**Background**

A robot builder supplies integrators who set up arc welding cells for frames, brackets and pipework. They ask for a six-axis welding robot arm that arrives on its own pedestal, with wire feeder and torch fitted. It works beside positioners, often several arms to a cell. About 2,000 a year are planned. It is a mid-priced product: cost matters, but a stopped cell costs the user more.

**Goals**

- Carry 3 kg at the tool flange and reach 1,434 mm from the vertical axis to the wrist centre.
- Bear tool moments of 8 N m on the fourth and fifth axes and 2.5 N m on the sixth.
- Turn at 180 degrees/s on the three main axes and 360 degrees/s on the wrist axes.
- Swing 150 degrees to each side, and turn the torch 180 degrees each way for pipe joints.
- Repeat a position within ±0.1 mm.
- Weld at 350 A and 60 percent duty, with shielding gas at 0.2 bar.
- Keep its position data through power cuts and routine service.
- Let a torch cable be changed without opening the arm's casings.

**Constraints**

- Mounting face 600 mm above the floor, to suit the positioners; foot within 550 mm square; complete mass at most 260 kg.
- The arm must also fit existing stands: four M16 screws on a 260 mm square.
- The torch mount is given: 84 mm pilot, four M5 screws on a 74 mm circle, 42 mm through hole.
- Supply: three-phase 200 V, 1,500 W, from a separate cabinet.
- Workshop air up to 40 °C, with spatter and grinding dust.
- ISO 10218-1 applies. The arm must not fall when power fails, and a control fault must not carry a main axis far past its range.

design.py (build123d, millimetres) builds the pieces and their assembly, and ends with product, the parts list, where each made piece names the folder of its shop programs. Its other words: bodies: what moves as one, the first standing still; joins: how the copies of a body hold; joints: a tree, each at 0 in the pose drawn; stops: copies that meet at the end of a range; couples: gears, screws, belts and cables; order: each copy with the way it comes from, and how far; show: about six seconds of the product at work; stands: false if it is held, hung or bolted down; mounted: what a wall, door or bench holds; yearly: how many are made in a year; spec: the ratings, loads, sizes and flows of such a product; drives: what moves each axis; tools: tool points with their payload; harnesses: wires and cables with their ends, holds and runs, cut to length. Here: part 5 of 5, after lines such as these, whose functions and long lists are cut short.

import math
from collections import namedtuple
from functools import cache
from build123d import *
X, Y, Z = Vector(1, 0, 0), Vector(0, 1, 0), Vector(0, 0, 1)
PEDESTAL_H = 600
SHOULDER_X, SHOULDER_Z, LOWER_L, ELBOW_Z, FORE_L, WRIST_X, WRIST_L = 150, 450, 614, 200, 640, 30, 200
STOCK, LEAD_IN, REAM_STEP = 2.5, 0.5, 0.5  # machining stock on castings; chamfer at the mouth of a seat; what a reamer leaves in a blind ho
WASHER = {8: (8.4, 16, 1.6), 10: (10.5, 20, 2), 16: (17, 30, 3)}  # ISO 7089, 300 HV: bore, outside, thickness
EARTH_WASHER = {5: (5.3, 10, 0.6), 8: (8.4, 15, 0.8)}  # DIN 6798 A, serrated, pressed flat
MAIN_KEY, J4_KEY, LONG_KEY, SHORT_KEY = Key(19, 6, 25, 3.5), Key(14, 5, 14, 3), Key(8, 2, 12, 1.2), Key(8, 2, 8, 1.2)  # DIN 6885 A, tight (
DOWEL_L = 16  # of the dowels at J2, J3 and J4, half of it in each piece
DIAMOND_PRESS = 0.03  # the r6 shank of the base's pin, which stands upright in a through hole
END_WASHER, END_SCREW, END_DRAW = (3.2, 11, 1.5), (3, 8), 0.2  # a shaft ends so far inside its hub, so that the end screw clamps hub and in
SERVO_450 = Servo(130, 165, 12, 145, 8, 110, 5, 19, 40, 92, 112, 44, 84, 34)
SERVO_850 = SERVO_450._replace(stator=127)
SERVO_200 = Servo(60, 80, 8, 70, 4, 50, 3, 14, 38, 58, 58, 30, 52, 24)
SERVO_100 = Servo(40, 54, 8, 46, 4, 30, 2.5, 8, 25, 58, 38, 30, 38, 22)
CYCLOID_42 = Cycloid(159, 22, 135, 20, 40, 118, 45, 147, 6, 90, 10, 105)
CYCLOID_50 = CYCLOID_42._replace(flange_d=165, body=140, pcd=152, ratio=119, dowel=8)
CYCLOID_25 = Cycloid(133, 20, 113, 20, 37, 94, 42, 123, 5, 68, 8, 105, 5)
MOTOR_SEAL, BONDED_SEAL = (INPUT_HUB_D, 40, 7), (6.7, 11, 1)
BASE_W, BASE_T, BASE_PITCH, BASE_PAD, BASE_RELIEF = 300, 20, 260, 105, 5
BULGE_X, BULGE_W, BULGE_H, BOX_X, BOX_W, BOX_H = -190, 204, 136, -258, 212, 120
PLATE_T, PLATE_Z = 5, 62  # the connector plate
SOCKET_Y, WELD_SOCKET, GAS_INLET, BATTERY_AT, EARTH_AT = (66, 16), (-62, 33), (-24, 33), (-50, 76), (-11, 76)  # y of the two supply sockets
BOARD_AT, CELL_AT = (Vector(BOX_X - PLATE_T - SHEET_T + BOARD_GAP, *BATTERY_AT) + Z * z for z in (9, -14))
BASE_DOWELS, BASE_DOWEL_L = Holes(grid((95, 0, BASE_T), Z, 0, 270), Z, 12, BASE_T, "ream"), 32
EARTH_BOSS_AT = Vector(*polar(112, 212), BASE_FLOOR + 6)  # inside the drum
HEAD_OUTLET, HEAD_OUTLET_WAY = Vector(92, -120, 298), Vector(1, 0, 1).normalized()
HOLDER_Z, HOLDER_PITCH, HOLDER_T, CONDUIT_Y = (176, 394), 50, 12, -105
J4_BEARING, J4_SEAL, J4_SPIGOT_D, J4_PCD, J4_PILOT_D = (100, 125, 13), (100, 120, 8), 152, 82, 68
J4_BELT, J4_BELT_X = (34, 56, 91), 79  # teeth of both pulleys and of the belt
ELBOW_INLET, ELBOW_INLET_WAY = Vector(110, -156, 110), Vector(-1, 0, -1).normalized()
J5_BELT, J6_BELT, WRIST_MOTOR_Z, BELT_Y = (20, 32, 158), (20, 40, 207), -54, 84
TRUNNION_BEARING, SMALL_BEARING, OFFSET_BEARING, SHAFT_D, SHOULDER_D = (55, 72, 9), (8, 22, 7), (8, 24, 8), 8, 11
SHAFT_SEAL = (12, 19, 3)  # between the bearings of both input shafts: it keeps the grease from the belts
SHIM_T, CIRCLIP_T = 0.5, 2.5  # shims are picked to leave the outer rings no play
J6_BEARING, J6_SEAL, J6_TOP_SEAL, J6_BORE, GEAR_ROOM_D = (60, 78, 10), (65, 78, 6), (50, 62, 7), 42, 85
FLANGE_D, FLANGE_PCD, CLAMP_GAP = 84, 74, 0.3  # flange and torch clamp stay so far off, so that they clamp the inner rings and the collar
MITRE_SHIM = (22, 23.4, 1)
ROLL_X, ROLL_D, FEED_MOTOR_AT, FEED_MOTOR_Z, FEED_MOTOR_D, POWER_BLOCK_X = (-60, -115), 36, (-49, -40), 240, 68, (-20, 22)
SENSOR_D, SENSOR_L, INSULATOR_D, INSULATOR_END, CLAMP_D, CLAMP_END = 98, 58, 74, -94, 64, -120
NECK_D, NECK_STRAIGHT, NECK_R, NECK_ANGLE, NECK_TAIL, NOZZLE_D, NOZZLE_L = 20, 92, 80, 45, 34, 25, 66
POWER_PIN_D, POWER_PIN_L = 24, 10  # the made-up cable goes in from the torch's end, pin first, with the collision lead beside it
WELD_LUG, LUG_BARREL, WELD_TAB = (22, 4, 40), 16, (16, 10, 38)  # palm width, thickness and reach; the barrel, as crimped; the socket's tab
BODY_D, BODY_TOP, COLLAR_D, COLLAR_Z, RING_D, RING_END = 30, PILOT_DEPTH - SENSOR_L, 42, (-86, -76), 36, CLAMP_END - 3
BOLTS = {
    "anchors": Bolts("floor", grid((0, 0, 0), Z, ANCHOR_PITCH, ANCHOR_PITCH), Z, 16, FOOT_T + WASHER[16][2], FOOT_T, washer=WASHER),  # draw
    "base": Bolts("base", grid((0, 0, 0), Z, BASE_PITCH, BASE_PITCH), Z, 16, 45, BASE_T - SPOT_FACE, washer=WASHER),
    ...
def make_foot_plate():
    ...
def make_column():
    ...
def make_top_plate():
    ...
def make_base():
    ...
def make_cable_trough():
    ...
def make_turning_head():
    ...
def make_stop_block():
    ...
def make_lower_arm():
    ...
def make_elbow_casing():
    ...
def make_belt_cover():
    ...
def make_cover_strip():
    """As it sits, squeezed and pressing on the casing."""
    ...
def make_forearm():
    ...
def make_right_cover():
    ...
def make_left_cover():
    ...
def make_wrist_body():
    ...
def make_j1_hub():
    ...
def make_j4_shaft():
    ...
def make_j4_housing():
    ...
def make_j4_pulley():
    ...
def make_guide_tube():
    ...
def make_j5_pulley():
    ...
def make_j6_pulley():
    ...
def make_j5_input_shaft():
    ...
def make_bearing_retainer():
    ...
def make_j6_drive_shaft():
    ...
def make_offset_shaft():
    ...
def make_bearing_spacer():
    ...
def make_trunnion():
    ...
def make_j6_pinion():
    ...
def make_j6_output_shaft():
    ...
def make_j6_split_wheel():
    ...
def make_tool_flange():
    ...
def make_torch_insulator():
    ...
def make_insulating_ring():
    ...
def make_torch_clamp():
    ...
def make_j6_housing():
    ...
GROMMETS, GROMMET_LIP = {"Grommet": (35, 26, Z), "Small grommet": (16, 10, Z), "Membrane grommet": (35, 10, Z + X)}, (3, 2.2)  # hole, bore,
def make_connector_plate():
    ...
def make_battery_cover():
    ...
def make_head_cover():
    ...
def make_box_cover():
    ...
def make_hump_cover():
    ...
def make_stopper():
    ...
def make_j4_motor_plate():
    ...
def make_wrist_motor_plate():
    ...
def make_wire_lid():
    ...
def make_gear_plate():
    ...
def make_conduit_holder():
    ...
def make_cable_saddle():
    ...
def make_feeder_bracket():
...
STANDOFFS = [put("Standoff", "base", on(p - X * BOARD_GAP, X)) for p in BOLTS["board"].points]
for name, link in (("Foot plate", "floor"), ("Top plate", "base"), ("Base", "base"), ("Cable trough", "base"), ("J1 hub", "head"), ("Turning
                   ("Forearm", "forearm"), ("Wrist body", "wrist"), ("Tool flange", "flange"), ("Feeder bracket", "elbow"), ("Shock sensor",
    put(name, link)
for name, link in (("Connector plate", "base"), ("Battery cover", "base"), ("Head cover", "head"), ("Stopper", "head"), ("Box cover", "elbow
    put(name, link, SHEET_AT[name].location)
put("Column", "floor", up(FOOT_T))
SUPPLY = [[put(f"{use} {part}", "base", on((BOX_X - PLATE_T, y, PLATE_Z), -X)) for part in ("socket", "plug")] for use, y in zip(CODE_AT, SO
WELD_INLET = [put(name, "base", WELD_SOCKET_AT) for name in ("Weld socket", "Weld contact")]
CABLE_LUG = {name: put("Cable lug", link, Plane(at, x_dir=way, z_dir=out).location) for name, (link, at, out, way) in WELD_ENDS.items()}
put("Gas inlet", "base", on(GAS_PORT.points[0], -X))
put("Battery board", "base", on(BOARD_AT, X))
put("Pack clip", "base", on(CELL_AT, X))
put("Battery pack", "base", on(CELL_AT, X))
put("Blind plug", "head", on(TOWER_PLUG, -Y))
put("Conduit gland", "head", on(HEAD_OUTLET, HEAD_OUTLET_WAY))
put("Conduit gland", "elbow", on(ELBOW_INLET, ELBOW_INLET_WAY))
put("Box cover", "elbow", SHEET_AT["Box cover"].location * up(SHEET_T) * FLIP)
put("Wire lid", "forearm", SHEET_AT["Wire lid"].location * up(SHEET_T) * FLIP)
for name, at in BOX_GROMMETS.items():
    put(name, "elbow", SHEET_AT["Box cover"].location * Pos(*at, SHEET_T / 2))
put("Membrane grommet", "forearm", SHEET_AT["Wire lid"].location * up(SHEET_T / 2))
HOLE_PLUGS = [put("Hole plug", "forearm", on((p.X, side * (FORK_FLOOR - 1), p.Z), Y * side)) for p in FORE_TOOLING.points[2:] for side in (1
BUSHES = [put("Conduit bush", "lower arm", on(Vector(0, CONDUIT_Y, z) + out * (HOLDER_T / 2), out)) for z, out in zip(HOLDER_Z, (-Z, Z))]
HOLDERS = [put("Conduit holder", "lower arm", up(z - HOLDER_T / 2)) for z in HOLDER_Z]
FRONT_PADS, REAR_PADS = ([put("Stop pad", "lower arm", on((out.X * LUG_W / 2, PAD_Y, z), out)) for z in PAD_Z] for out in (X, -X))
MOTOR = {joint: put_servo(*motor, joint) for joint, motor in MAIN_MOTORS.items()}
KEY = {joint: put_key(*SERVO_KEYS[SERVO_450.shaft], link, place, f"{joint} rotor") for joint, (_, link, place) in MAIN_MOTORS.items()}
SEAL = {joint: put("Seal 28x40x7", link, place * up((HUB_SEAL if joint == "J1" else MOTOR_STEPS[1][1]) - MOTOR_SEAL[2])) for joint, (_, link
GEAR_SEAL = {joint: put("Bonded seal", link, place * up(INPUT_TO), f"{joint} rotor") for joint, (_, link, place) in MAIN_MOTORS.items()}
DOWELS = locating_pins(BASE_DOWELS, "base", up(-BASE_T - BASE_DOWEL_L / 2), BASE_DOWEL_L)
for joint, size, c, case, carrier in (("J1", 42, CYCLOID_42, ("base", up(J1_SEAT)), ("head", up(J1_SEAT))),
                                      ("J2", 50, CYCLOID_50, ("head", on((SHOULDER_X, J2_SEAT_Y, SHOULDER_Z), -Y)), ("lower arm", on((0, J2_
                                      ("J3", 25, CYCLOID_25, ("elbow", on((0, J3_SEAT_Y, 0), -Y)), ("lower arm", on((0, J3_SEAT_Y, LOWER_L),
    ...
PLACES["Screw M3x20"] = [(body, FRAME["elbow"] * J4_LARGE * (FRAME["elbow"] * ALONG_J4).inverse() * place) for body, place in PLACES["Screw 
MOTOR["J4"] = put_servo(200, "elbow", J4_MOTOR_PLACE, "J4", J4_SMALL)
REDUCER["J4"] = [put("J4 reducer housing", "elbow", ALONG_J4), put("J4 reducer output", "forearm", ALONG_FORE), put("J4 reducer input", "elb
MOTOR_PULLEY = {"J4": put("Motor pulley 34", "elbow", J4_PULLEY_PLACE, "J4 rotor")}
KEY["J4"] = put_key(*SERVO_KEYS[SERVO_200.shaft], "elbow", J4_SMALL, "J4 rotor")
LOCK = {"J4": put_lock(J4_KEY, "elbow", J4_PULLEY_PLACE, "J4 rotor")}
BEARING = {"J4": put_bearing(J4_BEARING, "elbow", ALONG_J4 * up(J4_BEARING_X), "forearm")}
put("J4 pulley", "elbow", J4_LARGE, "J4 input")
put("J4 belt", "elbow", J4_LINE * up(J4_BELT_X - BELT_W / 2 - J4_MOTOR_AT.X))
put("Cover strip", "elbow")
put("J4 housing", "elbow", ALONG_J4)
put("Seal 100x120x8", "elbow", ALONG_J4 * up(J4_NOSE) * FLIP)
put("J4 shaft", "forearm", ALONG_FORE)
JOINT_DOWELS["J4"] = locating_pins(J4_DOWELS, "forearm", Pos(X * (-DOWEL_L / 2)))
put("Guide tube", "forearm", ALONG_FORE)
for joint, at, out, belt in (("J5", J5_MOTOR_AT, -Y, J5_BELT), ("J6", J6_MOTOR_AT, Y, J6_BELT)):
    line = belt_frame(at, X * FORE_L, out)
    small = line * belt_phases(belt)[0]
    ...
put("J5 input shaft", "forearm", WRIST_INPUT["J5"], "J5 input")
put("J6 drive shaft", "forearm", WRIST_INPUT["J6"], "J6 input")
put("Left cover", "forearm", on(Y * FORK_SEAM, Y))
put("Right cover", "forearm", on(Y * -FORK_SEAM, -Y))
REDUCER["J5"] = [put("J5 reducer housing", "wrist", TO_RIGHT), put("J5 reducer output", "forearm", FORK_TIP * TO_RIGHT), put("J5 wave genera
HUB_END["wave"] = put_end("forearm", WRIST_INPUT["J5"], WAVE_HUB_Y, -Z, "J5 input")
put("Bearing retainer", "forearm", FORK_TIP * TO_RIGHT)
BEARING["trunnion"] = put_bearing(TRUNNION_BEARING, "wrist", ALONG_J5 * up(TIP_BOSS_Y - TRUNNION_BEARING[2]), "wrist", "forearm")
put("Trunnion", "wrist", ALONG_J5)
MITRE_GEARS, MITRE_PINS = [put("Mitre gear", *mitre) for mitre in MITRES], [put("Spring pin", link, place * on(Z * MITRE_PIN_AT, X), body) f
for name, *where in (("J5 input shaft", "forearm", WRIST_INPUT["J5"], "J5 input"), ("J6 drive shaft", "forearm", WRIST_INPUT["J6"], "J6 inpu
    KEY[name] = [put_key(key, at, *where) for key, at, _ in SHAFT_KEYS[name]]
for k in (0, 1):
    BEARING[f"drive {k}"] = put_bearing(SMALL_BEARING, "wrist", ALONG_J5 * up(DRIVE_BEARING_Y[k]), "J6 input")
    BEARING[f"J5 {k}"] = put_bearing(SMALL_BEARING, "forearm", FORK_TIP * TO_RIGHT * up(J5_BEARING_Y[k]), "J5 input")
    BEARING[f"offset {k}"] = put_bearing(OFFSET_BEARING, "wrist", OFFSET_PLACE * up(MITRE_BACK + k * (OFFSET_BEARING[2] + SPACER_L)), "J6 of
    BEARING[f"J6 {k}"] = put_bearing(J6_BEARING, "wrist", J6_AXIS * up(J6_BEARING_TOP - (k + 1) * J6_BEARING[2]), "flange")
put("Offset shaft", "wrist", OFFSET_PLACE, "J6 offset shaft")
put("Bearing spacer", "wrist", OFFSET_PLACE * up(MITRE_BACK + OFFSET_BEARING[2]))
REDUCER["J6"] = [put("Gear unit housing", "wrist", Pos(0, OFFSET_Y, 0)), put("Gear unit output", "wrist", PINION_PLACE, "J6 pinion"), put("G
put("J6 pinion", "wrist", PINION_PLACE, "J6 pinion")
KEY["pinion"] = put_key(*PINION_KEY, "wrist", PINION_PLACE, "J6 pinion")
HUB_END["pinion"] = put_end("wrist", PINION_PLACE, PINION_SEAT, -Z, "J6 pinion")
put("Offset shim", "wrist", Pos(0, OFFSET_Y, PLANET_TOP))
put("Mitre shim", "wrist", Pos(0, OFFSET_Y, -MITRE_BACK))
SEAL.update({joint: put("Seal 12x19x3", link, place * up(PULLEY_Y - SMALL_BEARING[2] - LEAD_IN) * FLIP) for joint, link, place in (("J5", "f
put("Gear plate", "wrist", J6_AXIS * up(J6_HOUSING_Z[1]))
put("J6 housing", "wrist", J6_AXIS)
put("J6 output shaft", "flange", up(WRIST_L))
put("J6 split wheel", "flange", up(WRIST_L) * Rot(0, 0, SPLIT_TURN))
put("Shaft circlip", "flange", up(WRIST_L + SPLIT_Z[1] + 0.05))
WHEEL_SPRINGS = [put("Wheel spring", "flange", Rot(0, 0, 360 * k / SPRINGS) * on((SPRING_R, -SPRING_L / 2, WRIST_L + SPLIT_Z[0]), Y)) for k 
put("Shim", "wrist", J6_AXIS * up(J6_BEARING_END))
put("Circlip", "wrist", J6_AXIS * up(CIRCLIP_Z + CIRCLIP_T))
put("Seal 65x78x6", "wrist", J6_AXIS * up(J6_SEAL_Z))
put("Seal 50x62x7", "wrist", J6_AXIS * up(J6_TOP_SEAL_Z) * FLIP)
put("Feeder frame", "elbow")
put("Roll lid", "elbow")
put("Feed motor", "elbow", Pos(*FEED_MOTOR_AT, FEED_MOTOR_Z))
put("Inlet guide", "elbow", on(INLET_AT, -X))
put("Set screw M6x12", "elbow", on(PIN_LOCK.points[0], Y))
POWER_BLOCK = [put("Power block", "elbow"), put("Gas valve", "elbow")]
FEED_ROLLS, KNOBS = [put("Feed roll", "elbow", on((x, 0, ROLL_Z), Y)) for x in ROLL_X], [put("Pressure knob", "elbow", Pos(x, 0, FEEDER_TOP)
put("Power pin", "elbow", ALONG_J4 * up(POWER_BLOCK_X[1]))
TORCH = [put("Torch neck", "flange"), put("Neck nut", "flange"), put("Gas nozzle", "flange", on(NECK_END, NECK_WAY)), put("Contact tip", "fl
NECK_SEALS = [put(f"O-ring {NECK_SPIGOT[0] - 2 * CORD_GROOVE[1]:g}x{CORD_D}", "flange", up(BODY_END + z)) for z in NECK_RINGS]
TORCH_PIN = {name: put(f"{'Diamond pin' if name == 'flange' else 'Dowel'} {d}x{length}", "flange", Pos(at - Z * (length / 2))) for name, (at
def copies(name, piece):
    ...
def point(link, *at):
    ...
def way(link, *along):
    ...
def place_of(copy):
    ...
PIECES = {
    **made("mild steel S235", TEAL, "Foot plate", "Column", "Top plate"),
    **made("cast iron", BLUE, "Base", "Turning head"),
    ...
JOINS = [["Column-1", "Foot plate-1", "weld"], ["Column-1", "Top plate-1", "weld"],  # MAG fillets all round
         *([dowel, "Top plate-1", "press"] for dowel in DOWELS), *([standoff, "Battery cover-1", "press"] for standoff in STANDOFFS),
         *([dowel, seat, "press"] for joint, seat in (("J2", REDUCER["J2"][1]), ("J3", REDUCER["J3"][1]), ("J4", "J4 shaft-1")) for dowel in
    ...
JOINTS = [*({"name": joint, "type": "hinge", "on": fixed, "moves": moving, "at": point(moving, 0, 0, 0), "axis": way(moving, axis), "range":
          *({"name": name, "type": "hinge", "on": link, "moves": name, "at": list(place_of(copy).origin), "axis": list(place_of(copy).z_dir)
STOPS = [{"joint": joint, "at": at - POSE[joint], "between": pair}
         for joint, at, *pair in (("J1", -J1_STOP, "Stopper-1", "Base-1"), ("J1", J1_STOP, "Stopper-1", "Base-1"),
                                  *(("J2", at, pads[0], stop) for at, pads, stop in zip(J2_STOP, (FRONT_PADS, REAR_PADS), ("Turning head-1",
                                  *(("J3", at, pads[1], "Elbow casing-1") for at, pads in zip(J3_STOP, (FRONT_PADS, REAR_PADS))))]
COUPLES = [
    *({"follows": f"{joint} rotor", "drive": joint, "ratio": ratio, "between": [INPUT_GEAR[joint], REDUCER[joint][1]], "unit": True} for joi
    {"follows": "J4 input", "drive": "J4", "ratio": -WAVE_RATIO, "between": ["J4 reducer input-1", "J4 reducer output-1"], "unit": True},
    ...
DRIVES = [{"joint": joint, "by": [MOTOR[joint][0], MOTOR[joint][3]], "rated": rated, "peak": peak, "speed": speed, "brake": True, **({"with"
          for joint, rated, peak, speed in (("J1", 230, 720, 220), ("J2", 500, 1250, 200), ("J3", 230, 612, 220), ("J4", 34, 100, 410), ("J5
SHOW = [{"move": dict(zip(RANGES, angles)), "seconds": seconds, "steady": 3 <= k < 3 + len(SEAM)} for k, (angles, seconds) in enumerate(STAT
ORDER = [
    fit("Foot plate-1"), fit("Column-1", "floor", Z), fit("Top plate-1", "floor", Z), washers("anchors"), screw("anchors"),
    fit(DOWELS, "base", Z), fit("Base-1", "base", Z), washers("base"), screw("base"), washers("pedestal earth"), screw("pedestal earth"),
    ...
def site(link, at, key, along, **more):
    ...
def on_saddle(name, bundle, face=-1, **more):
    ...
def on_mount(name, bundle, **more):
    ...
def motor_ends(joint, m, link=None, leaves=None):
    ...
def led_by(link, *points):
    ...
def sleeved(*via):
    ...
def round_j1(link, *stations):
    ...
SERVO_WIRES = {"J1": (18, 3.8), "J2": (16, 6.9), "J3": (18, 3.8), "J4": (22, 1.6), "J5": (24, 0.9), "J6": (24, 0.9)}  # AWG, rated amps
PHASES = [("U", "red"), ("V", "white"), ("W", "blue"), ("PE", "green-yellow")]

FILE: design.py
ENCODER_CORES = [("5V", "red", 0.15), ("0V", "black", 0.15), ("DATA+", "blue", 0.02), ("DATA-", "white", 0.02), ("SCREEN", "grey", 0)]
WELDING_WIRES = [("FEED+", "feeder.1", "AWG18 red", 4), ("FEED-", "feeder.2", "AWG18 black", 4), ("TACHO+", "feeder.3", "AWG22 yellow", 0.01), ("TACHO-", "feeder.4", "AWG22 grey", 0.01),
                 ("VALVE+", "valve.1", "AWG22 brown", 0.3), ("VALVE-", "valve.2", "AWG22 black", 0.3), ("SHOCK+", "shock.1", "AWG26 orange", 0.01), ("SHOCK-", "shock.2", "AWG26 violet", 0.01)]
WELD_AMPS = 270  # the heat of 350 A at 60 percent
TRUNK_ROPES, TORCH_ROPES = (9, 6), (6, 10)  # count and mm2 of the weld leads; thin ones bear the loops at J2 and J3
INSULATION, HOSE = "XLPE", "TPE-E"  # the weld leads warm what lies beside them: leads and cables are of a grade for 125 C, gas hoses for 110 C
PLATE_BACK, HOOD_END = BOX_X - PLATE_T, BOX_X - PLATE_T - SOCKET_H - HOOD_H - HOOD_GLAND
HEAVY_DUTY, TRUNK_D = {use: {"by": "heavy-duty 42", "amps": 10, "keyed": f"guide pin, {use.lower()} code"} for use in CODE_AT}, 29
ARM_JOINTS, WRIST_JOINTS = ("J1", "J2", "J3", "J4"), ("J5", "J6")
PINS, PAIR_AT = {"motor": 6, "encoder": len(ENCODER_CORES) + 2}, {"motor": (112, -136, 232), "encoder": (138, -138, 230)}  # main and wrist harness are plugged together inside the cable box


def pins(end, first):
    return [f"{end}.{first + k}" for k in range(PINS["encoder"])]


def servo_wires(joint, source, motor, battery, encoder):
    """Phases, earth, brake and battery wires of a servo, between lists of pins."""
    gauge, amps = SERVO_WIRES[joint]
    return [*([net if net == "PE" else f"{joint} {net}", source[k], motor[k], f"AWG{gauge} {INSULATION} flex {colour}", amps * (net != "PE")] for k, (net, colour) in enumerate(PHASES)),
            *([f"{joint} BRAKE{pole}", source[4 + k], motor[4 + k], f"AWG24 {INSULATION} flex yellow", 0.4] for k, pole in enumerate("+-")),
            *([f"BAT{pole}", battery[k], encoder[k - 2], f"AWG26 {INSULATION} flex {colour}", 0.001] for k, (pole, colour) in enumerate((("+", "red"), ("-", "black"))))]


def encoder_cable(joint, start, first, end, last, kind=f"2x2x0.14 {INSULATION} screened robot cable", d=4):
    return {"kind": kind, "d": d, "from": start, "to": end,
            "cores": [[f"{joint} {net}", str(first + k), str(last + k), colour, amps] for k, (net, colour, amps) in enumerate(ENCODER_CORES)]}


def weld_wires(start, end, count, mm2):
    return [["WELD", f"{start}.1", f"{end}.1", f"{mm2} mm2 silicone black", WELD_AMPS / count] for _ in range(count)]


def main_end(joint, use):
    """The plug at which the main harness ends for a motor or an encoder, and its first pin there."""
    return (f"{joint} {use}", 1) if joint in ARM_JOINTS else (f"wrist {use}", 1 + PINS[use] * WRIST_JOINTS.index(joint))


def plug_pairs(out, mate):
    return {f"wrist {use}": site("elbow", at, "out", out, by=f"Micro-Fit 2x{PINS[use]}", row=way("elbow", Z), body="elbow", mates=f"{mate}.wrist {use}") for use, at in PAIR_AT.items()}


def switch_plug(out, mate):
    return site("elbow", (22, -62, 240), "out", out, by="M5 3", body="elbow", mates=f"{mate}.shock")


def lug_end(name, copy):
    lug = place_of(CABLE_LUG[name])
    return {"on": copy, "drawn": CABLE_LUG[name], "by": "ring M8", "mm2": 70, "amps": 350, "at": list(lug.from_local_coords((WELD_LUG[2], 0, LUG_BARREL / 2 + LEAD_IN))), "out": list(lug.x_dir)}


def in_grommet(name, after):
    place = place_of(f"{name}-1")
    return {"by": f"{name}-1", "at": list(place.origin), "along": list(place.from_local_coords(GROMMETS[name][2].normalized()) - place.origin), "after": after}


# The main harness is laid into the open drum. Its long end goes up through the head's slot while the head hangs on the hoist, where the tie
# under the head is closed, and is led on from hold to hold as the arm is built. In the J1 loop its cores lie loose and greased, so that each bends by itself.
MAIN_HARNESS = {
    "name": "Main", "after": SCREWS["J1 case"][0],
    "ends": {**{use.lower(): site("base", (PLATE_BACK + 6, y, PLATE_Z), "out", X, on="Connector plate-1", drawn=pair[0], **HEAVY_DUTY[use]) for use, y, pair in zip(CODE_AT, SOCKET_Y, SUPPLY)},
             "battery": {"board": "Battery board-1", "ref": "J3"},
             "earth": site("base", BOLTS["earth"].points[0], "out", Z, on=SCREWS["earth"][0], by="ring M5", row=way("base", X)),
             "base earth": site("base", EARTH_BOSS_AT, "out", (-1, 0.6, 0), on=SCREWS["base earth"][0], by="ring M5", row=way("base", Z)),
             "weld in": lug_end("weld in", "Weld contact-1"), "weld out": {**lug_end("weld out", "Power block-1"), "fitted_in_place": True},
             "gas in": site("base", (PLATE_BACK + 9, *GAS_INLET), "out", X, on="Gas inlet-1", by="fitting"),
             **motor_ends("J1", SERVO_450, "head", -Y), **motor_ends("J2", SERVO_850, "head", -Z), **motor_ends("J3", SERVO_450, "elbow", X),
             **motor_ends("J4", SERVO_200, "elbow", X - Z), **plug_pairs(-Y, "Wrist"), "shock": switch_plug(-Y, "Torch"),
             "gas out": site("elbow", VALVE_AT + X * 12, "out", X, on="Gas valve-1", by="fitting"),
             "valve": site("elbow", VALVE_AT + (-8, -13, 0), "out", -Y, on="Gas valve-1", by="Superseal 2"),
             "feeder": site("elbow", (FEED_MOTOR_AT[0], FEED_MOTOR_AT[1] - FEED_MOTOR_D / 2, 245), "out", -Y, on="Feed motor-1", by="Deutsch 4")},
    "holds": {"box": site("base", (-160, -5, 48), "along", (1, 0.5, 0)),
              "base": on_saddle("base", TRUNK_D + 4), **{name: on_saddle(name, TRUNK_D, after=SCREWS[f"saddle {name}"][0]) for name in ("under head", "in head")},
              "head gland": site("head", HEAD_OUTLET - HEAD_OUTLET_WAY * 3, "along", HEAD_OUTLET_WAY, by="Conduit gland-1", after="Conduit gland-1"),
              **{name: site("lower arm", (0, CONDUIT_Y, z), "along", Z, by=bush, after=bush) for name, z, bush in zip(("lower holder", "upper holder"), HOLDER_Z, BUSHES)},
              "elbow gland": site("elbow", ELBOW_INLET - ELBOW_INLET_WAY * 3, "along", ELBOW_INLET_WAY, by="Conduit gland-2", after="Conduit gland-2"),
              "grommet": in_grommet("Grommet", "@box cover"), "elbow": on_saddle("elbow", 12, after=SCREWS["saddle elbow"][0]),
              **{name: on_mount(name, 10, after=SCREWS[f"mount {name}"][0]) for name in ("tower", "chin")}},
    "runs": [*([end, length, "box"] for end, length in (("power", 130), ("signal", 105), ("battery", 130), ("earth", 135), ("base earth", 90), ("gas in", 100))), ["box", 86, "base"],
             ["weld in", 180, *led_by("base", (-148, -35, 38)), "base"],
             ["base", 518, *round_j1("base", (118, 120, 31), (119, 85, 31), (119, 60, 34), (120, 42, 56), (120, 35, 95), (121, 44, 136), (121, 68, 157)), "under head"],
             sleeved("under head", 210, *round_j1("head", (120, 157, 160), (123, 182, 182), (121, 207, 205)), "in head", 205, *led_by("head", (-20, -114, 216), (45, -120, 250)), "head gland"),
             *(sleeved("in head", length, *led_by("head", (-55, -105, 235), (-75, -85, z - 8), (-95, -50, z)), end) for end, length, z in (("J1 motor", 175, 272), ("J1 encoder", 210, 305))),
             sleeved("in head", 285, *led_by("head", (-100, -55, 236), (-88, -10, 240), (-84, 40, 275), (-92, 52, 312)), "tower"),
             *(sleeved("tower", length, *led_by("head", (-70, 135, 330), (0, y - 10, 355)), end) for end, length, y in (("J2 motor", 250, 171), ("J2 encoder", 285, 210))),
             {"via": ["head gland", 348, *led_by("head", (150, -135, 385)), *led_by("lower arm", (8, -135, 10), (2, -118, 100)), "lower holder", 220, "upper holder", 390,
                      *led_by("lower arm", (0, -115, 520)), *led_by("elbow", (-5, -145, 0), (50, -156, 55)), "elbow gland"], "cover": "sleeve"},
             ["elbow gland", 120, *led_by("elbow", (130, -154, 150), (118, -152, 186)), "grommet"],
             *(["elbow gland", length, *led_by("elbow", (136, -170, 160), (PAIR_AT[use][0], -178, 208)), f"wrist {use}"] for use, length in (("motor", 165), ("encoder", 155))),
             sleeved("grommet", 170, *led_by("elbow", (22, -118, 180)), "weld out"), ["grommet", 175, *led_by("elbow", (48, -110, 204), (48, -52, 206)), "gas out"],
             sleeved("grommet", 160, *led_by("elbow", (12, -128, 204)), "valve"), sleeved("grommet", 120, *led_by("elbow", (38, -138, 222)), "shock"),
             sleeved("grommet", 180, *led_by("elbow", (-10, -148, 228)), "feeder"),
             sleeved("grommet", 195, *led_by("elbow", (44, -136, 166), (34, -84, 126)), "elbow", 190, *led_by("elbow", (36, 30, 100), (50, 60, 72), (86, 70, 56)), "chin"),
             *(sleeved("chin", length, *led_by("elbow", (95, y - 35, -55)), end) for end, length, y in (("J3 motor", 200, 134), ("J3 encoder", 215, 173))),
             *(sleeved("elbow", length, *led_by("elbow", (x, 12, z)), end) for end, length, x, z in (("J4 motor", 100, 24, 108), ("J4 encoder", 125, 8, 104)))],
    "wires": [*(wire for j, joint in enumerate(SERVO_WIRES)
                for wire in servo_wires(joint, pins("power", PINS["motor"] * j + 1), pins(*main_end(joint, "motor")), pins("battery", 2 * j + 1), pins(*main_end(joint, "encoder")))),
              ["PE", "power.37", "base earth.1", "AWG14 green-yellow"], ["PE", "power.38", "earth.1", "AWG14 green-yellow"],
              *([net, f"signal.{31 + k}", to, f"{wire} {INSULATION} flex", amps] for k, (net, to, wire, amps) in enumerate(WELDING_WIRES)),
              *weld_wires("weld in", "weld out", *TRUNK_ROPES)],
    "cables": [*(encoder_cable(joint, "signal", len(ENCODER_CORES) * j + 1, *main_end(joint, "encoder")) for j, joint in enumerate(SERVO_WIRES)), {"kind": f"black {HOSE} hose 6x4", "d": 6, "from": "gas in", "to": "gas out"}]}

# The wrist's cores lie loose in an open braid. They run free along J4 for 300 mm, to the far end of the motor box, and turn back there to the lid.
WRIST_HARNESS = {
    "name": "Wrist", "after": "@feeder",
    "ends": {**plug_pairs(Y, "Main"), **motor_ends("J5", SERVO_100), **motor_ends("J6", SERVO_100)},
    "holds": {"grommet": in_grommet("Small grommet", "@box cover"), "elbow": on_saddle("elbow", 10, face=1), "forearm": on_mount("forearm", 10), "lid": in_grommet("Membrane grommet", "@wire lid")},
    "runs": [*([f"wrist {use}", length, *led_by("elbow", (PAIR_AT[use][0], -104, 212)), "grommet"] for use, length in (("motor", 75), ("encoder", 95))),
             sleeved("grommet", 155, *led_by("elbow", (56, -108, 168), (48, -72, 128)), "elbow"),
             {"via": ["elbow", 445, *led_by("elbow", (38, 12, 142), (34, 10, 170), (60, 2, 184)), *led_by("forearm", (150, 6, -13), (240, 12, -13), (310, 26, -14)), "forearm",
                      190, *led_by("forearm", (398, 4, -12), (376, -28, -10), (330, -14, -2)), "lid"], "cover": "braid"},
             *(["lid", length, *led_by("forearm", (x, y, z)), end] for end, length, x, y, z in (("J5 motor", 44, 302, 5, -44), ("J5 encoder", 79, 298, 14, -57), ("J6 motor", 60, 304, -5, -46), ("J6 encoder", 75, 306, -20, -48)))],
    "wires": [wire for joint in WRIST_JOINTS for wire in servo_wires(joint, pins(*main_end(joint, "motor")), pins(f"{joint} motor", 1), pins(*main_end(joint, "encoder"))[-2:], pins(f"{joint} encoder", 1))],
    "cables": [encoder_cable(joint, *main_end(joint, "encoder"), f"{joint} encoder", 1, f"2x2x0.08 {INSULATION} screened torsion robot cable", 3.5) for joint in WRIST_JOINTS]}

HARNESSES = [
    MAIN_HARNESS, WRIST_HARNESS,
    {"name": "Battery lead", "after": "Battery pack-1",
     "ends": {"pack": site("base", CELL_AT + (8.5, -14, 0), "out", -Y, on="Battery pack-1", by="lead"), "board": {"board": "Battery board-1", "ref": "J1"}},
     "runs": [["pack", 75, *led_by("base", CELL_AT + (25, -24, 5), CELL_AT + (30, -12, 14)), "board"]],
     "wires": [["PACK1", "pack.1", "board.1", "AWG26 red", 0.001], ["BAT-", "pack.2", "board.2", "AWG26 black", 0.001]]},
    # The torch cable is coaxial and made for torsion: one hose in the middle carries the gas and the wire's liner, and six ropes of fine copper lie loosely
    # round it, all crimped on the power pin and on the torch body. The collision switch has its own lead in the sleeve, with a sealed plug at each end.
    # Insulator and sensor are threaded over the cable and the switch is plugged on the bench; the whole set is then drawn in, and comes out again, by the sensor's four screws.
    {"name": "Torch", "after": "@torch",
     "ends": {"feeder": site("elbow", (POWER_BLOCK_X[1] + POWER_PIN_L, 0, ELBOW_Z), "out", X, on="Power block-1", drawn="Power pin-1", by="mould"),
              "torch": site("flange", (0, 0, BODY_TOP), "out", Z, on="Torch insulator-1", drawn="Torch body-1", by="mould"),
              "shock": switch_plug(Y, "Main"), "sensor": site("flange", SENSOR_SOCKET, "out", Y, on="Shock sensor-1", by="M5 3", after=SCREWS["torch"][0])},
     "holds": {"rear": site("elbow", (58, 0, ELBOW_Z), "along", X, body="elbow"), "front": site("flange", (0, 0, 15), "along", Z, body="flange")},
     "runs": [["feeder", 26, "rear"], ["shock", 70, "rear"], ["front", 70, "torch"], ["front", 34, "sensor"],
              sleeved("rear", 900, *led_by("forearm", (140, 0, 4), (250, 0, 6), (365, -14, 34), (428, -55, 78), (499, -92, 100), (572, -85, 94), (630, -36, 62)), *led_by("wrist", (WRIST_X, 0, -66), (WRIST_X, 0, -140)), "front")],
     "wires": weld_wires("feeder", "torch", *TORCH_ROPES),
     "cables": [{"kind": f"black {HOSE} torsion hose 7x5", "d": 7, "from": "feeder", "to": "torch"},
                {"kind": f"2x0.14 {INSULATION} torsion robot cable", "d": 3.2, "from": "shock", "to": "sensor", "cores": [["SHOCK+", "1", "1", "brown", 0.01], ["SHOCK-", "2", "2", "blue", 0.01]]}]},
    *({"name": name,
       "ends": {"arm": site("base", (HOOD_END, y, PLATE_Z - 12), "out", -X, on=pair[0], drawn=pair[1], **HEAVY_DUTY[use]), "cabinet": site("base", (y / 2 - 375, y + 150, d / 2 - PEDESTAL_H), "out", -Y, by="open")},
       "runs": [["arm", 785, *led_by("base", (-405, y, 22), (-418, y, -60), (-392, y, -180), (y / 2 - 380, y + 10, -470)), "cabinet"]],
       "cables": [{"kind": f"robot {use.lower()} cable", "d": d, "from": "arm", "to": "cabinet"}]}
      for name, use, d, y, pair in zip(("Power cable", "Encoder cable"), CODE_AT, (19, 16), SOCKET_Y, SUPPLY))]

if __name__ == "__main__":
    assembly = Compound(children=[
        *copies("Washer M8", make_washer(*WASHER[8])),  # Washer M8
        *copies("Washer M10", make_washer(*WASHER[10])),  # Washer M10
        *copies("Washer M16", make_washer(*WASHER[16])),  # Washer M16
        *copies("Serrated washer M5", make_washer(*EARTH_WASHER[5])),  # Serrated washer M5
        *copies("Serrated washer M8", make_washer(*EARTH_WASHER[8])),  # Serrated washer M8
        *copies("End washer", make_washer(*END_WASHER)),  # End washer
        *copies("Dowel 12x32", make_dowel(12, BASE_DOWEL_L)),  # Dowel 12x32
        *copies("Diamond pin 12x32", make_diamond_pin(12, BASE_DOWEL_L, DIAMOND_PRESS)),  # Diamond pin 12x32
        *copies("Grease plug", make_set_screw(10, 8)),  # Grease plug
        *copies("Wrist plug", make_set_screw(6, 6)),  # Wrist plug
        *copies("Cable saddle", make_cable_saddle()),  # Cable saddle
        *copies("Tie mount", make_tie_mount()),  # Tie mount
        *copies("Standoff", make_standoff()),  # Standoff
        *copies("Foot plate", make_foot_plate()),  # Foot plate
        *copies("Top plate", make_top_plate()),  # Top plate
        *copies("Base", make_base()),  # Base
        *copies("Cable trough", make_cable_trough()),  # Cable trough
        *copies("J1 hub", make_j1_hub()),  # J1 hub
        *copies("Turning head", make_turning_head()),  # Turning head
        *copies("Lower arm", make_lower_arm()),  # Lower arm
        *copies("Elbow casing", make_elbow_casing()),  # Elbow casing
        *copies("Belt cover", make_belt_cover()),  # Belt cover
        *copies("Cover strip", make_cover_strip()),  # Cover strip
        *copies("Forearm", make_forearm()),  # Forearm
        *copies("Wrist body", make_wrist_body()),  # Wrist body
        *copies("Tool flange", make_tool_flange()),  # Tool flange
        *copies("Feeder bracket", make_feeder_bracket()),  # Feeder bracket
        *copies("Shock sensor", make_shock_sensor()),  # Shock sensor
        *copies("Torch insulator", make_torch_insulator()),  # Torch insulator
        *copies("Torch body", make_torch_body()),  # Torch body
        *copies("Insulating ring", make_insulating_ring()),  # Insulating ring
        *copies("Torch clamp", make_torch_clamp()),  # Torch clamp
        *copies("Connector plate", make_connector_plate()),  # Connector plate
        *copies("Battery cover", make_battery_cover()),  # Battery cover
        *copies("Head cover", make_head_cover()),  # Head cover
        *copies("Hump cover", make_hump_cover()),  # Hump cover
        *copies("Stopper", make_stopper()),  # Stopper
        *copies("Stop block", make_stop_block()),  # Stop block
        *copies("Box cover", make_box_cover()),  # Box cover
        *copies("J4 motor plate", make_j4_motor_plate()),  # J4 motor plate
        *copies("Wire lid", make_wire_lid()),  # Wire lid
        *copies("Bearing retainer", make_bearing_retainer()),  # Bearing retainer
        *copies("Column", make_column()),  # Column
        *copies("Power socket", make_supply_socket("Power")),  # Power socket
        *copies("Power plug", make_supply_plug("Power")),  # Power plug
        *copies("Signal socket", make_supply_socket("Signal")),  # Signal socket
        *copies("Signal plug", make_supply_plug("Signal")),  # Signal plug
        *copies("Weld socket", make_weld_socket()),  # Weld socket
        *copies("Weld contact", make_weld_contact()),  # Weld contact
        *copies("Cable lug", make_cable_lug()),  # Cable lug
        *copies("Gas inlet", make_gas_inlet()),  # Gas inlet
        *copies("Battery board", make_battery_board()),  # Battery board
        *copies("Pack clip", make_pack_clip()),  # Pack clip
        *copies("Battery pack", make_battery_pack()),  # Battery pack
        *copies("Blind plug", make_blind_plug()),  # Blind plug
        *copies("Conduit gland", make_conduit_gland()),  # Conduit gland
        *copies("Grommet", make_grommet(*GROMMETS["Grommet"])),  # Grommet
        *copies("Small grommet", make_grommet(*GROMMETS["Small grommet"])),  # Small grommet
        *copies("Membrane grommet", make_grommet(*GROMMETS["Membrane grommet"])),  # Membrane grommet
        *copies("Hole plug", make_hole_plug()),  # Hole plug
        *copies("Conduit bush", make_conduit_bush()),  # Conduit bush
        *copies("Conduit holder", make_conduit_holder()),  # Conduit holder
        *copies("Stop pad", make_stop_pad()),  # Stop pad
        *copies("Servo 450 W stator", make_servo_stator(SERVO_450)),  # Servo 450 W stator
        *copies("Servo 450 W brake", make_servo_brake(SERVO_450)),  # Servo 450 W brake
        *copies("Servo 450 W encoder", make_servo_encoder(SERVO_450)),  # Servo 450 W encoder
        *copies("Servo 450 W rotor", make_servo_rotor(SERVO_450)),  # Servo 450 W rotor
        *copies("Servo 850 W stator", make_servo_stator(SERVO_850)),  # Servo 850 W stator
        *copies("Servo 850 W brake", make_servo_brake(SERVO_850)),  # Servo 850 W brake
        *copies("Servo 850 W encoder", make_servo_encoder(SERVO_850)),  # Servo 850 W encoder
        *copies("Servo 850 W rotor", make_servo_rotor(SERVO_850)),  # Servo 850 W rotor
        *copies("Motor key", make_key(MAIN_KEY)),  # Motor key
        *copies("Key 5x14", make_key(J4_KEY)),  # Key 5x14
        *copies("Key 2x12", make_key(LONG_KEY)),  # Key 2x12
        *copies("Key 2x8", make_key(SHORT_KEY)),  # Key 2x8
        *copies("Spring pin", make_spring_pin()),  # Spring pin
        *copies("Seal 28x40x7", make_lip_seal(*MOTOR_SEAL)),  # Seal 28x40x7
        *copies("Bonded seal", make_bonded_seal()),  # Bonded seal
        *copies("Cycloid 42 case", make_cycloid_case(CYCLOID_42)),  # Cycloid 42 case
        *copies("Cycloid 42 carrier", make_cycloid_carrier(CYCLOID_42)),  # Cycloid 42 carrier
        *copies("Cycloid 42 input gear", make_input_gear()),  # Cycloid 42 input gear
        *copies("O-ring 132x2", make_o_ring(132)),  # O-ring 132x2
        *copies("O-ring 45x2", make_o_ring(45)),  # O-ring 45x2
        *copies("Cycloid 50 case", make_cycloid_case(CYCLOID_50)),  # Cycloid 50 case
        *copies("Cycloid 50 carrier", make_cycloid_carrier(CYCLOID_50)),  # Cycloid 50 carrier
        *copies("Cycloid 50 input gear", make_input_gear()),  # Cycloid 50 input gear
        *copies("O-ring 137x2", make_o_ring(137)),  # O-ring 137x2
        *copies("Cycloid 25 case", make_cycloid_case(CYCLOID_25)),  # Cycloid 25 case
        *copies("Cycloid 25 carrier", make_cycloid_carrier(CYCLOID_25)),  # Cycloid 25 carrier
        *copies("Cycloid 25 input gear", make_input_gear()),  # Cycloid 25 input gear
        *copies("O-ring 110x2", make_o_ring(110)),  # O-ring 110x2
        *copies("Servo 200 W stator", make_servo_stator(SERVO_200)),  # Servo 200 W stator
        *copies("Servo 200 W brake", make_servo_brake(SERVO_200)),  # Servo 200 W brake
        *copies("Servo 200 W encoder", make_servo_encoder(SERVO_200)),  # Servo 200 W encoder
        *copies("Servo 200 W rotor", make_servo_rotor(SERVO_200)),  # Servo 200 W rotor
        *copies("J4 reducer housing", make_j4_reducer_housing()),  # J4 reducer housing
        *copies("J4 reducer output", make_j4_reducer_output()),  # J4 reducer output
        *copies("J4 reducer input", make_j4_reducer_input()),  # J4 reducer input
        *copies("Motor pulley 34", make_motor_pulley(J4_BELT[0], SERVO_200.shaft, 1)),  # Motor pulley 34
        *copies("Bearing 100x125x13 outer ring", make_outer_ring(*J4_BEARING)),  # Bearing 100x125x13 outer ring
        *copies("Bearing 100x125x13 inner ring", make_inner_ring(*J4_BEARING)),  # Bearing 100x125x13 inner ring
        *copies("J4 pulley", make_j4_pulley()),  # J4 pulley
        *copies("J4 belt", make_belt(J4_BELT)),  # J4 belt
        *copies("J4 housing", make_j4_housing()),  # J4 housing
        *copies("Seal 100x120x8", make_lip_seal(*J4_SEAL)),  # Seal 100x120x8
        *copies("J4 shaft", make_j4_shaft()),  # J4 shaft
        *copies("Guide tube", make_guide_tube()),  # Guide tube
        *copies("Servo 100 W stator", make_servo_stator(SERVO_100)),  # Servo 100 W stator
        *copies("Servo 100 W brake", make_servo_brake(SERVO_100)),  # Servo 100 W brake
        *copies("Servo 100 W encoder", make_servo_encoder(SERVO_100)),  # Servo 100 W encoder
        *copies("Servo 100 W rotor", make_servo_rotor(SERVO_100)),  # Servo 100 W rotor
        *copies("Wrist motor plate", make_wrist_motor_plate()),  # Wrist motor plate
        *copies("Motor pulley 20", make_motor_pulley(J5_BELT[0], SERVO_100.shaft, 2)),  # Motor pulley 20
        *copies("J5 pulley", make_j5_pulley()),  # J5 pulley
        *copies("J5 belt", make_belt(J5_BELT)),  # J5 belt
        *copies("J6 pulley", make_j6_pulley()),  # J6 pulley
        *copies("J6 belt", make_belt(J6_BELT)),  # J6 belt
        *copies("J5 input shaft", make_j5_input_shaft()),  # J5 input shaft
        *copies("J6 drive shaft", make_j6_drive_shaft()),  # J6 drive shaft
        *copies("Left cover", make_left_cover()),  # Left cover
        *copies("Right cover", make_right_cover()),  # Right cover
        *copies("J5 reducer housing", make_j5_reducer_housing()),  # J5 reducer housing
        *copies("J5 reducer output", make_j5_reducer_output()),  # J5 reducer output
        *copies("J5 wave generator", make_j5_wave_generator()),  # J5 wave generator
        *copies("Dowel 3x8", make_dowel(3, 8)),  # Dowel 3x8
        *copies("Dowel 4x10", make_dowel(4, 10)),  # Dowel 4x10
        *copies("Dowel 5x16", make_dowel(5, DOWEL_L)),  # Dowel 5x16
        *copies("Dowel 6x16", make_dowel(6, DOWEL_L)),  # Dowel 6x16
        *copies("Dowel 8x16", make_dowel(8, DOWEL_L)),  # Dowel 8x16
        *copies("Diamond pin 4x10", make_diamond_pin(4, 10)),  # Diamond pin 4x10
        *copies("Diamond pin 5x16", make_diamond_pin(5, DOWEL_L)),  # Diamond pin 5x16
        *copies("Diamond pin 6x16", make_diamond_pin(6, DOWEL_L)),  # Diamond pin 6x16
        *copies("Diamond pin 8x16", make_diamond_pin(8, DOWEL_L)),  # Diamond pin 8x16
        *copies("Bearing 8x22x7 outer ring", make_outer_ring(*SMALL_BEARING)),  # Bearing 8x22x7 outer ring
        *copies("Bearing 8x22x7 inner ring", make_inner_ring(*SMALL_BEARING)),  # Bearing 8x22x7 inner ring
        *copies("Bearing 55x72x9 outer ring", make_outer_ring(*TRUNNION_BEARING)),  # Bearing 55x72x9 outer ring
        *copies("Bearing 55x72x9 inner ring", make_inner_ring(*TRUNNION_BEARING)),  # Bearing 55x72x9 inner ring
        *copies("Trunnion", make_trunnion()),  # Trunnion
        *copies("Mitre gear", make_mitre_gear()),  # Mitre gear
        *copies("Bearing 8x24x8 outer ring", make_outer_ring(*OFFSET_BEARING)),  # Bearing 8x24x8 outer ring
        *copies("Bearing 8x24x8 inner ring", make_inner_ring(*OFFSET_BEARING)),  # Bearing 8x24x8 inner ring
        *copies("Bearing 60x78x10 outer ring", make_outer_ring(*J6_BEARING)),  # Bearing 60x78x10 outer ring
        *copies("Bearing 60x78x10 inner ring", make_inner_ring(*J6_BEARING)),  # Bearing 60x78x10 inner ring
        *copies("Offset shaft", make_offset_shaft()),  # Offset shaft
        *copies("Bearing spacer", make_bearing_spacer()),  # Bearing spacer
        *copies("Gear unit housing", make_gear_unit_housing()),  # Gear unit housing
        *copies("Gear unit output", make_gear_unit_output()),  # Gear unit output
        *copies("Gear unit input", make_gear_unit_input()),  # Gear unit input
        *copies("J6 pinion", make_j6_pinion()),  # J6 pinion
        *copies("Gear plate", make_gear_plate()),  # Gear plate
        *copies("J6 housing", make_j6_housing()),  # J6 housing
        *copies("J6 output shaft", make_j6_output_shaft()),  # J6 output shaft
        *copies("J6 split wheel", make_j6_split_wheel()),  # J6 split wheel
        *copies("Wheel spring", make_wheel_spring()),  # Wheel spring
        *copies("Shaft circlip", make_shaft_circlip()),  # Shaft circlip
        *copies("Offset shim", make_washer(20, OFFSET_BEARING[1] - 0.2, SHIM_T)),  # Offset shim
        *copies("Mitre shim", make_washer(*MITRE_SHIM)),  # Mitre shim
        *copies("Seal 12x19x3", make_lip_seal(*SHAFT_SEAL)),  # Seal 12x19x3
        *copies("Shim", make_shim()),  # Shim
        *copies("Circlip", make_circlip()),  # Circlip
        *copies("Seal 65x78x6", make_lip_seal(*J6_SEAL)),  # Seal 65x78x6
        *copies("Seal 50x62x7", make_lip_seal(*J6_TOP_SEAL)),  # Seal 50x62x7
        *copies("Feeder frame", make_feeder_frame()),  # Feeder frame
        *copies("Feed motor", make_feed_motor()),  # Feed motor
        *copies("Inlet guide", make_inlet_guide()),  # Inlet guide
        *copies("Power block", make_power_block()),  # Power block
        *copies("Gas valve", make_gas_valve()),  # Gas valve
        *copies("Feed roll", make_feed_roll()),  # Feed roll
        *copies("Roll lid", make_roll_lid()),  # Roll lid
        *copies("Pressure knob", make_pressure_knob()),  # Pressure knob
        *copies("Power pin", make_power_pin()),  # Power pin
        *copies("Torch neck", make_torch_neck()),  # Torch neck
        *copies("Neck nut", make_neck_nut()),  # Neck nut
        *copies("O-ring 11x2", make_o_ring(11)),  # O-ring 11x2
        *copies("Gas nozzle", make_gas_nozzle()),  # Gas nozzle
        *copies("Contact tip", make_contact_tip()),  # Contact tip

        *copies("Anchor screw", make_cap_screw(16, BOLTS["anchors"].length)),  # Anchor screw
        *copies("Earth screw M5x6", make_cap_screw(5, 6)),  # Earth screw M5x6
        *copies("Earth screw M5x10", make_cap_screw(5, 10)),  # Earth screw M5x10
        *copies("Earth screw M8x35", make_cap_screw(8, 35)),  # Earth screw M8x35
        *copies("Painted screw M4x8", make_cap_screw(4, 8)),  # Painted screw M4x8
        *copies("Painted screw M4x12", make_cap_screw(4, 12)),  # Painted screw M4x12
        *copies("Painted screw M4x16", make_cap_screw(4, 16)),  # Painted screw M4x16
        *copies("Painted screw M4x30", make_cap_screw(4, 30)),  # Painted screw M4x30
        *copies("Painted screw M5x10", make_cap_screw(5, 10)),  # Painted screw M5x10
        *copies("Painted screw M5x16", make_cap_screw(5, 16)),  # Painted screw M5x16
        *copies("Painted screw M6x60", make_cap_screw(6, 60)),  # Painted screw M6x60
        *copies("Painted screw M8x30", make_cap_screw(8, 30)),  # Painted screw M8x30
        *copies("Painted screw M10x30", make_cap_screw(10, 30)),  # Painted screw M10x30
        *copies("Painted screw M10x55", make_cap_screw(10, 55)),  # Painted screw M10x55
        *copies("Screw M3x8", make_cap_screw(3, 8)),  # Screw M3x8
        *copies("Screw M3x10", make_cap_screw(3, 10)),  # Screw M3x10
        *copies("Screw M3x20", make_cap_screw(3, 20)),  # Screw M3x20
        *copies("Screw M4x8", make_cap_screw(4, 8)),  # Screw M4x8
        *copies("Screw M4x10", make_cap_screw(4, 10)),  # Screw M4x10
        *copies("Screw M4x12", make_cap_screw(4, 12)),  # Screw M4x12
        *copies("Screw M4x16", make_cap_screw(4, 16)),  # Screw M4x16
        *copies("Screw M4x20", make_cap_screw(4, 20)),  # Screw M4x20
        *copies("Screw M4x35", make_cap_screw(4, 35)),  # Screw M4x35
        *copies("Screw M4x50", make_cap_screw(4, 50)),  # Screw M4x50
        *copies("Screw M5x12", make_cap_screw(5, 12)),  # Screw M5x12
        *copies("Screw M5x16", make_cap_screw(5, 16)),  # Screw M5x16
        *copies("Screw M5x30", make_cap_screw(5, 30)),  # Screw M5x30
        *copies("Screw M6x12", make_cap_screw(6, 12)),  # Screw M6x12
        *copies("Screw M6x16", make_cap_screw(6, 16)),  # Screw M6x16
        *copies("Screw M6x30", make_cap_screw(6, 30)),  # Screw M6x30
        *copies("Screw M6x35", make_cap_screw(6, 35)),  # Screw M6x35
        *copies("Screw M6x50", make_cap_screw(6, 50)),  # Screw M6x50
        *copies("Screw M8x12", make_cap_screw(8, 12)),  # Screw M8x12
        *copies("Screw M8x20", make_cap_screw(8, 20)),  # Screw M8x20
        *copies("Screw M8x25", make_cap_screw(8, 25)),  # Screw M8x25
        *copies("Screw M10x30", make_cap_screw(10, 30)),  # Screw M10x30
        *copies("Screw M16x45", make_cap_screw(16, 45)),  # Screw M16x45
        *copies("Set screw M3x5", make_set_screw(3, 5)),  # Set screw M3x5
        *copies("Set screw M6x12", make_set_screw(6, 12)),  # Set screw M6x12
    ])

product = {
    "name": "Six-axis arc welding robot arm",
    "yearly": 2000,
    "pieces": PIECES,
    "bodies": {body: [f"{name}-{k + 1}" for name, places in PLACES.items() for k, (owner, _) in enumerate(places) if owner == body] for body in ["base", *(joint["moves"] for joint in JOINTS)]},
    "joins": JOINS,
    "joints": JOINTS,
    "stops": STOPS,
    "couples": COUPLES,
    "drives": DRIVES,
    "tools": [{"on": "Tool flange-1", "at": point("flange", 0, 0, 0), "payload_kg": 3}],
    "harnesses": HARNESSES,
    "order": ORDER,
    "stands": False,
    "mounted": ["Foot plate-1", *SCREWS["anchors"]],
    "show": SHOW,
    "spec": {"grams": 143000 + 92000 + 7000,  # the arm; pedestal and welding gear are estimates
             "volts": 200, "watts": 1500, "mates": [["Base-1", f"holes {BASE_PITCH}"], ["Tool flange-1", f"PCD {FLANGE_PCD}"]],
             "flows": [{"of": "shielding gas", "bar": 0.2, "in": point("flange", 0, 0, -SENSOR_L - 3), "out": point("flange", NECK_END + NECK_WAY * (NOZZLE_L - 3) + Y * 5.5), "bore": 2.5}]},
}
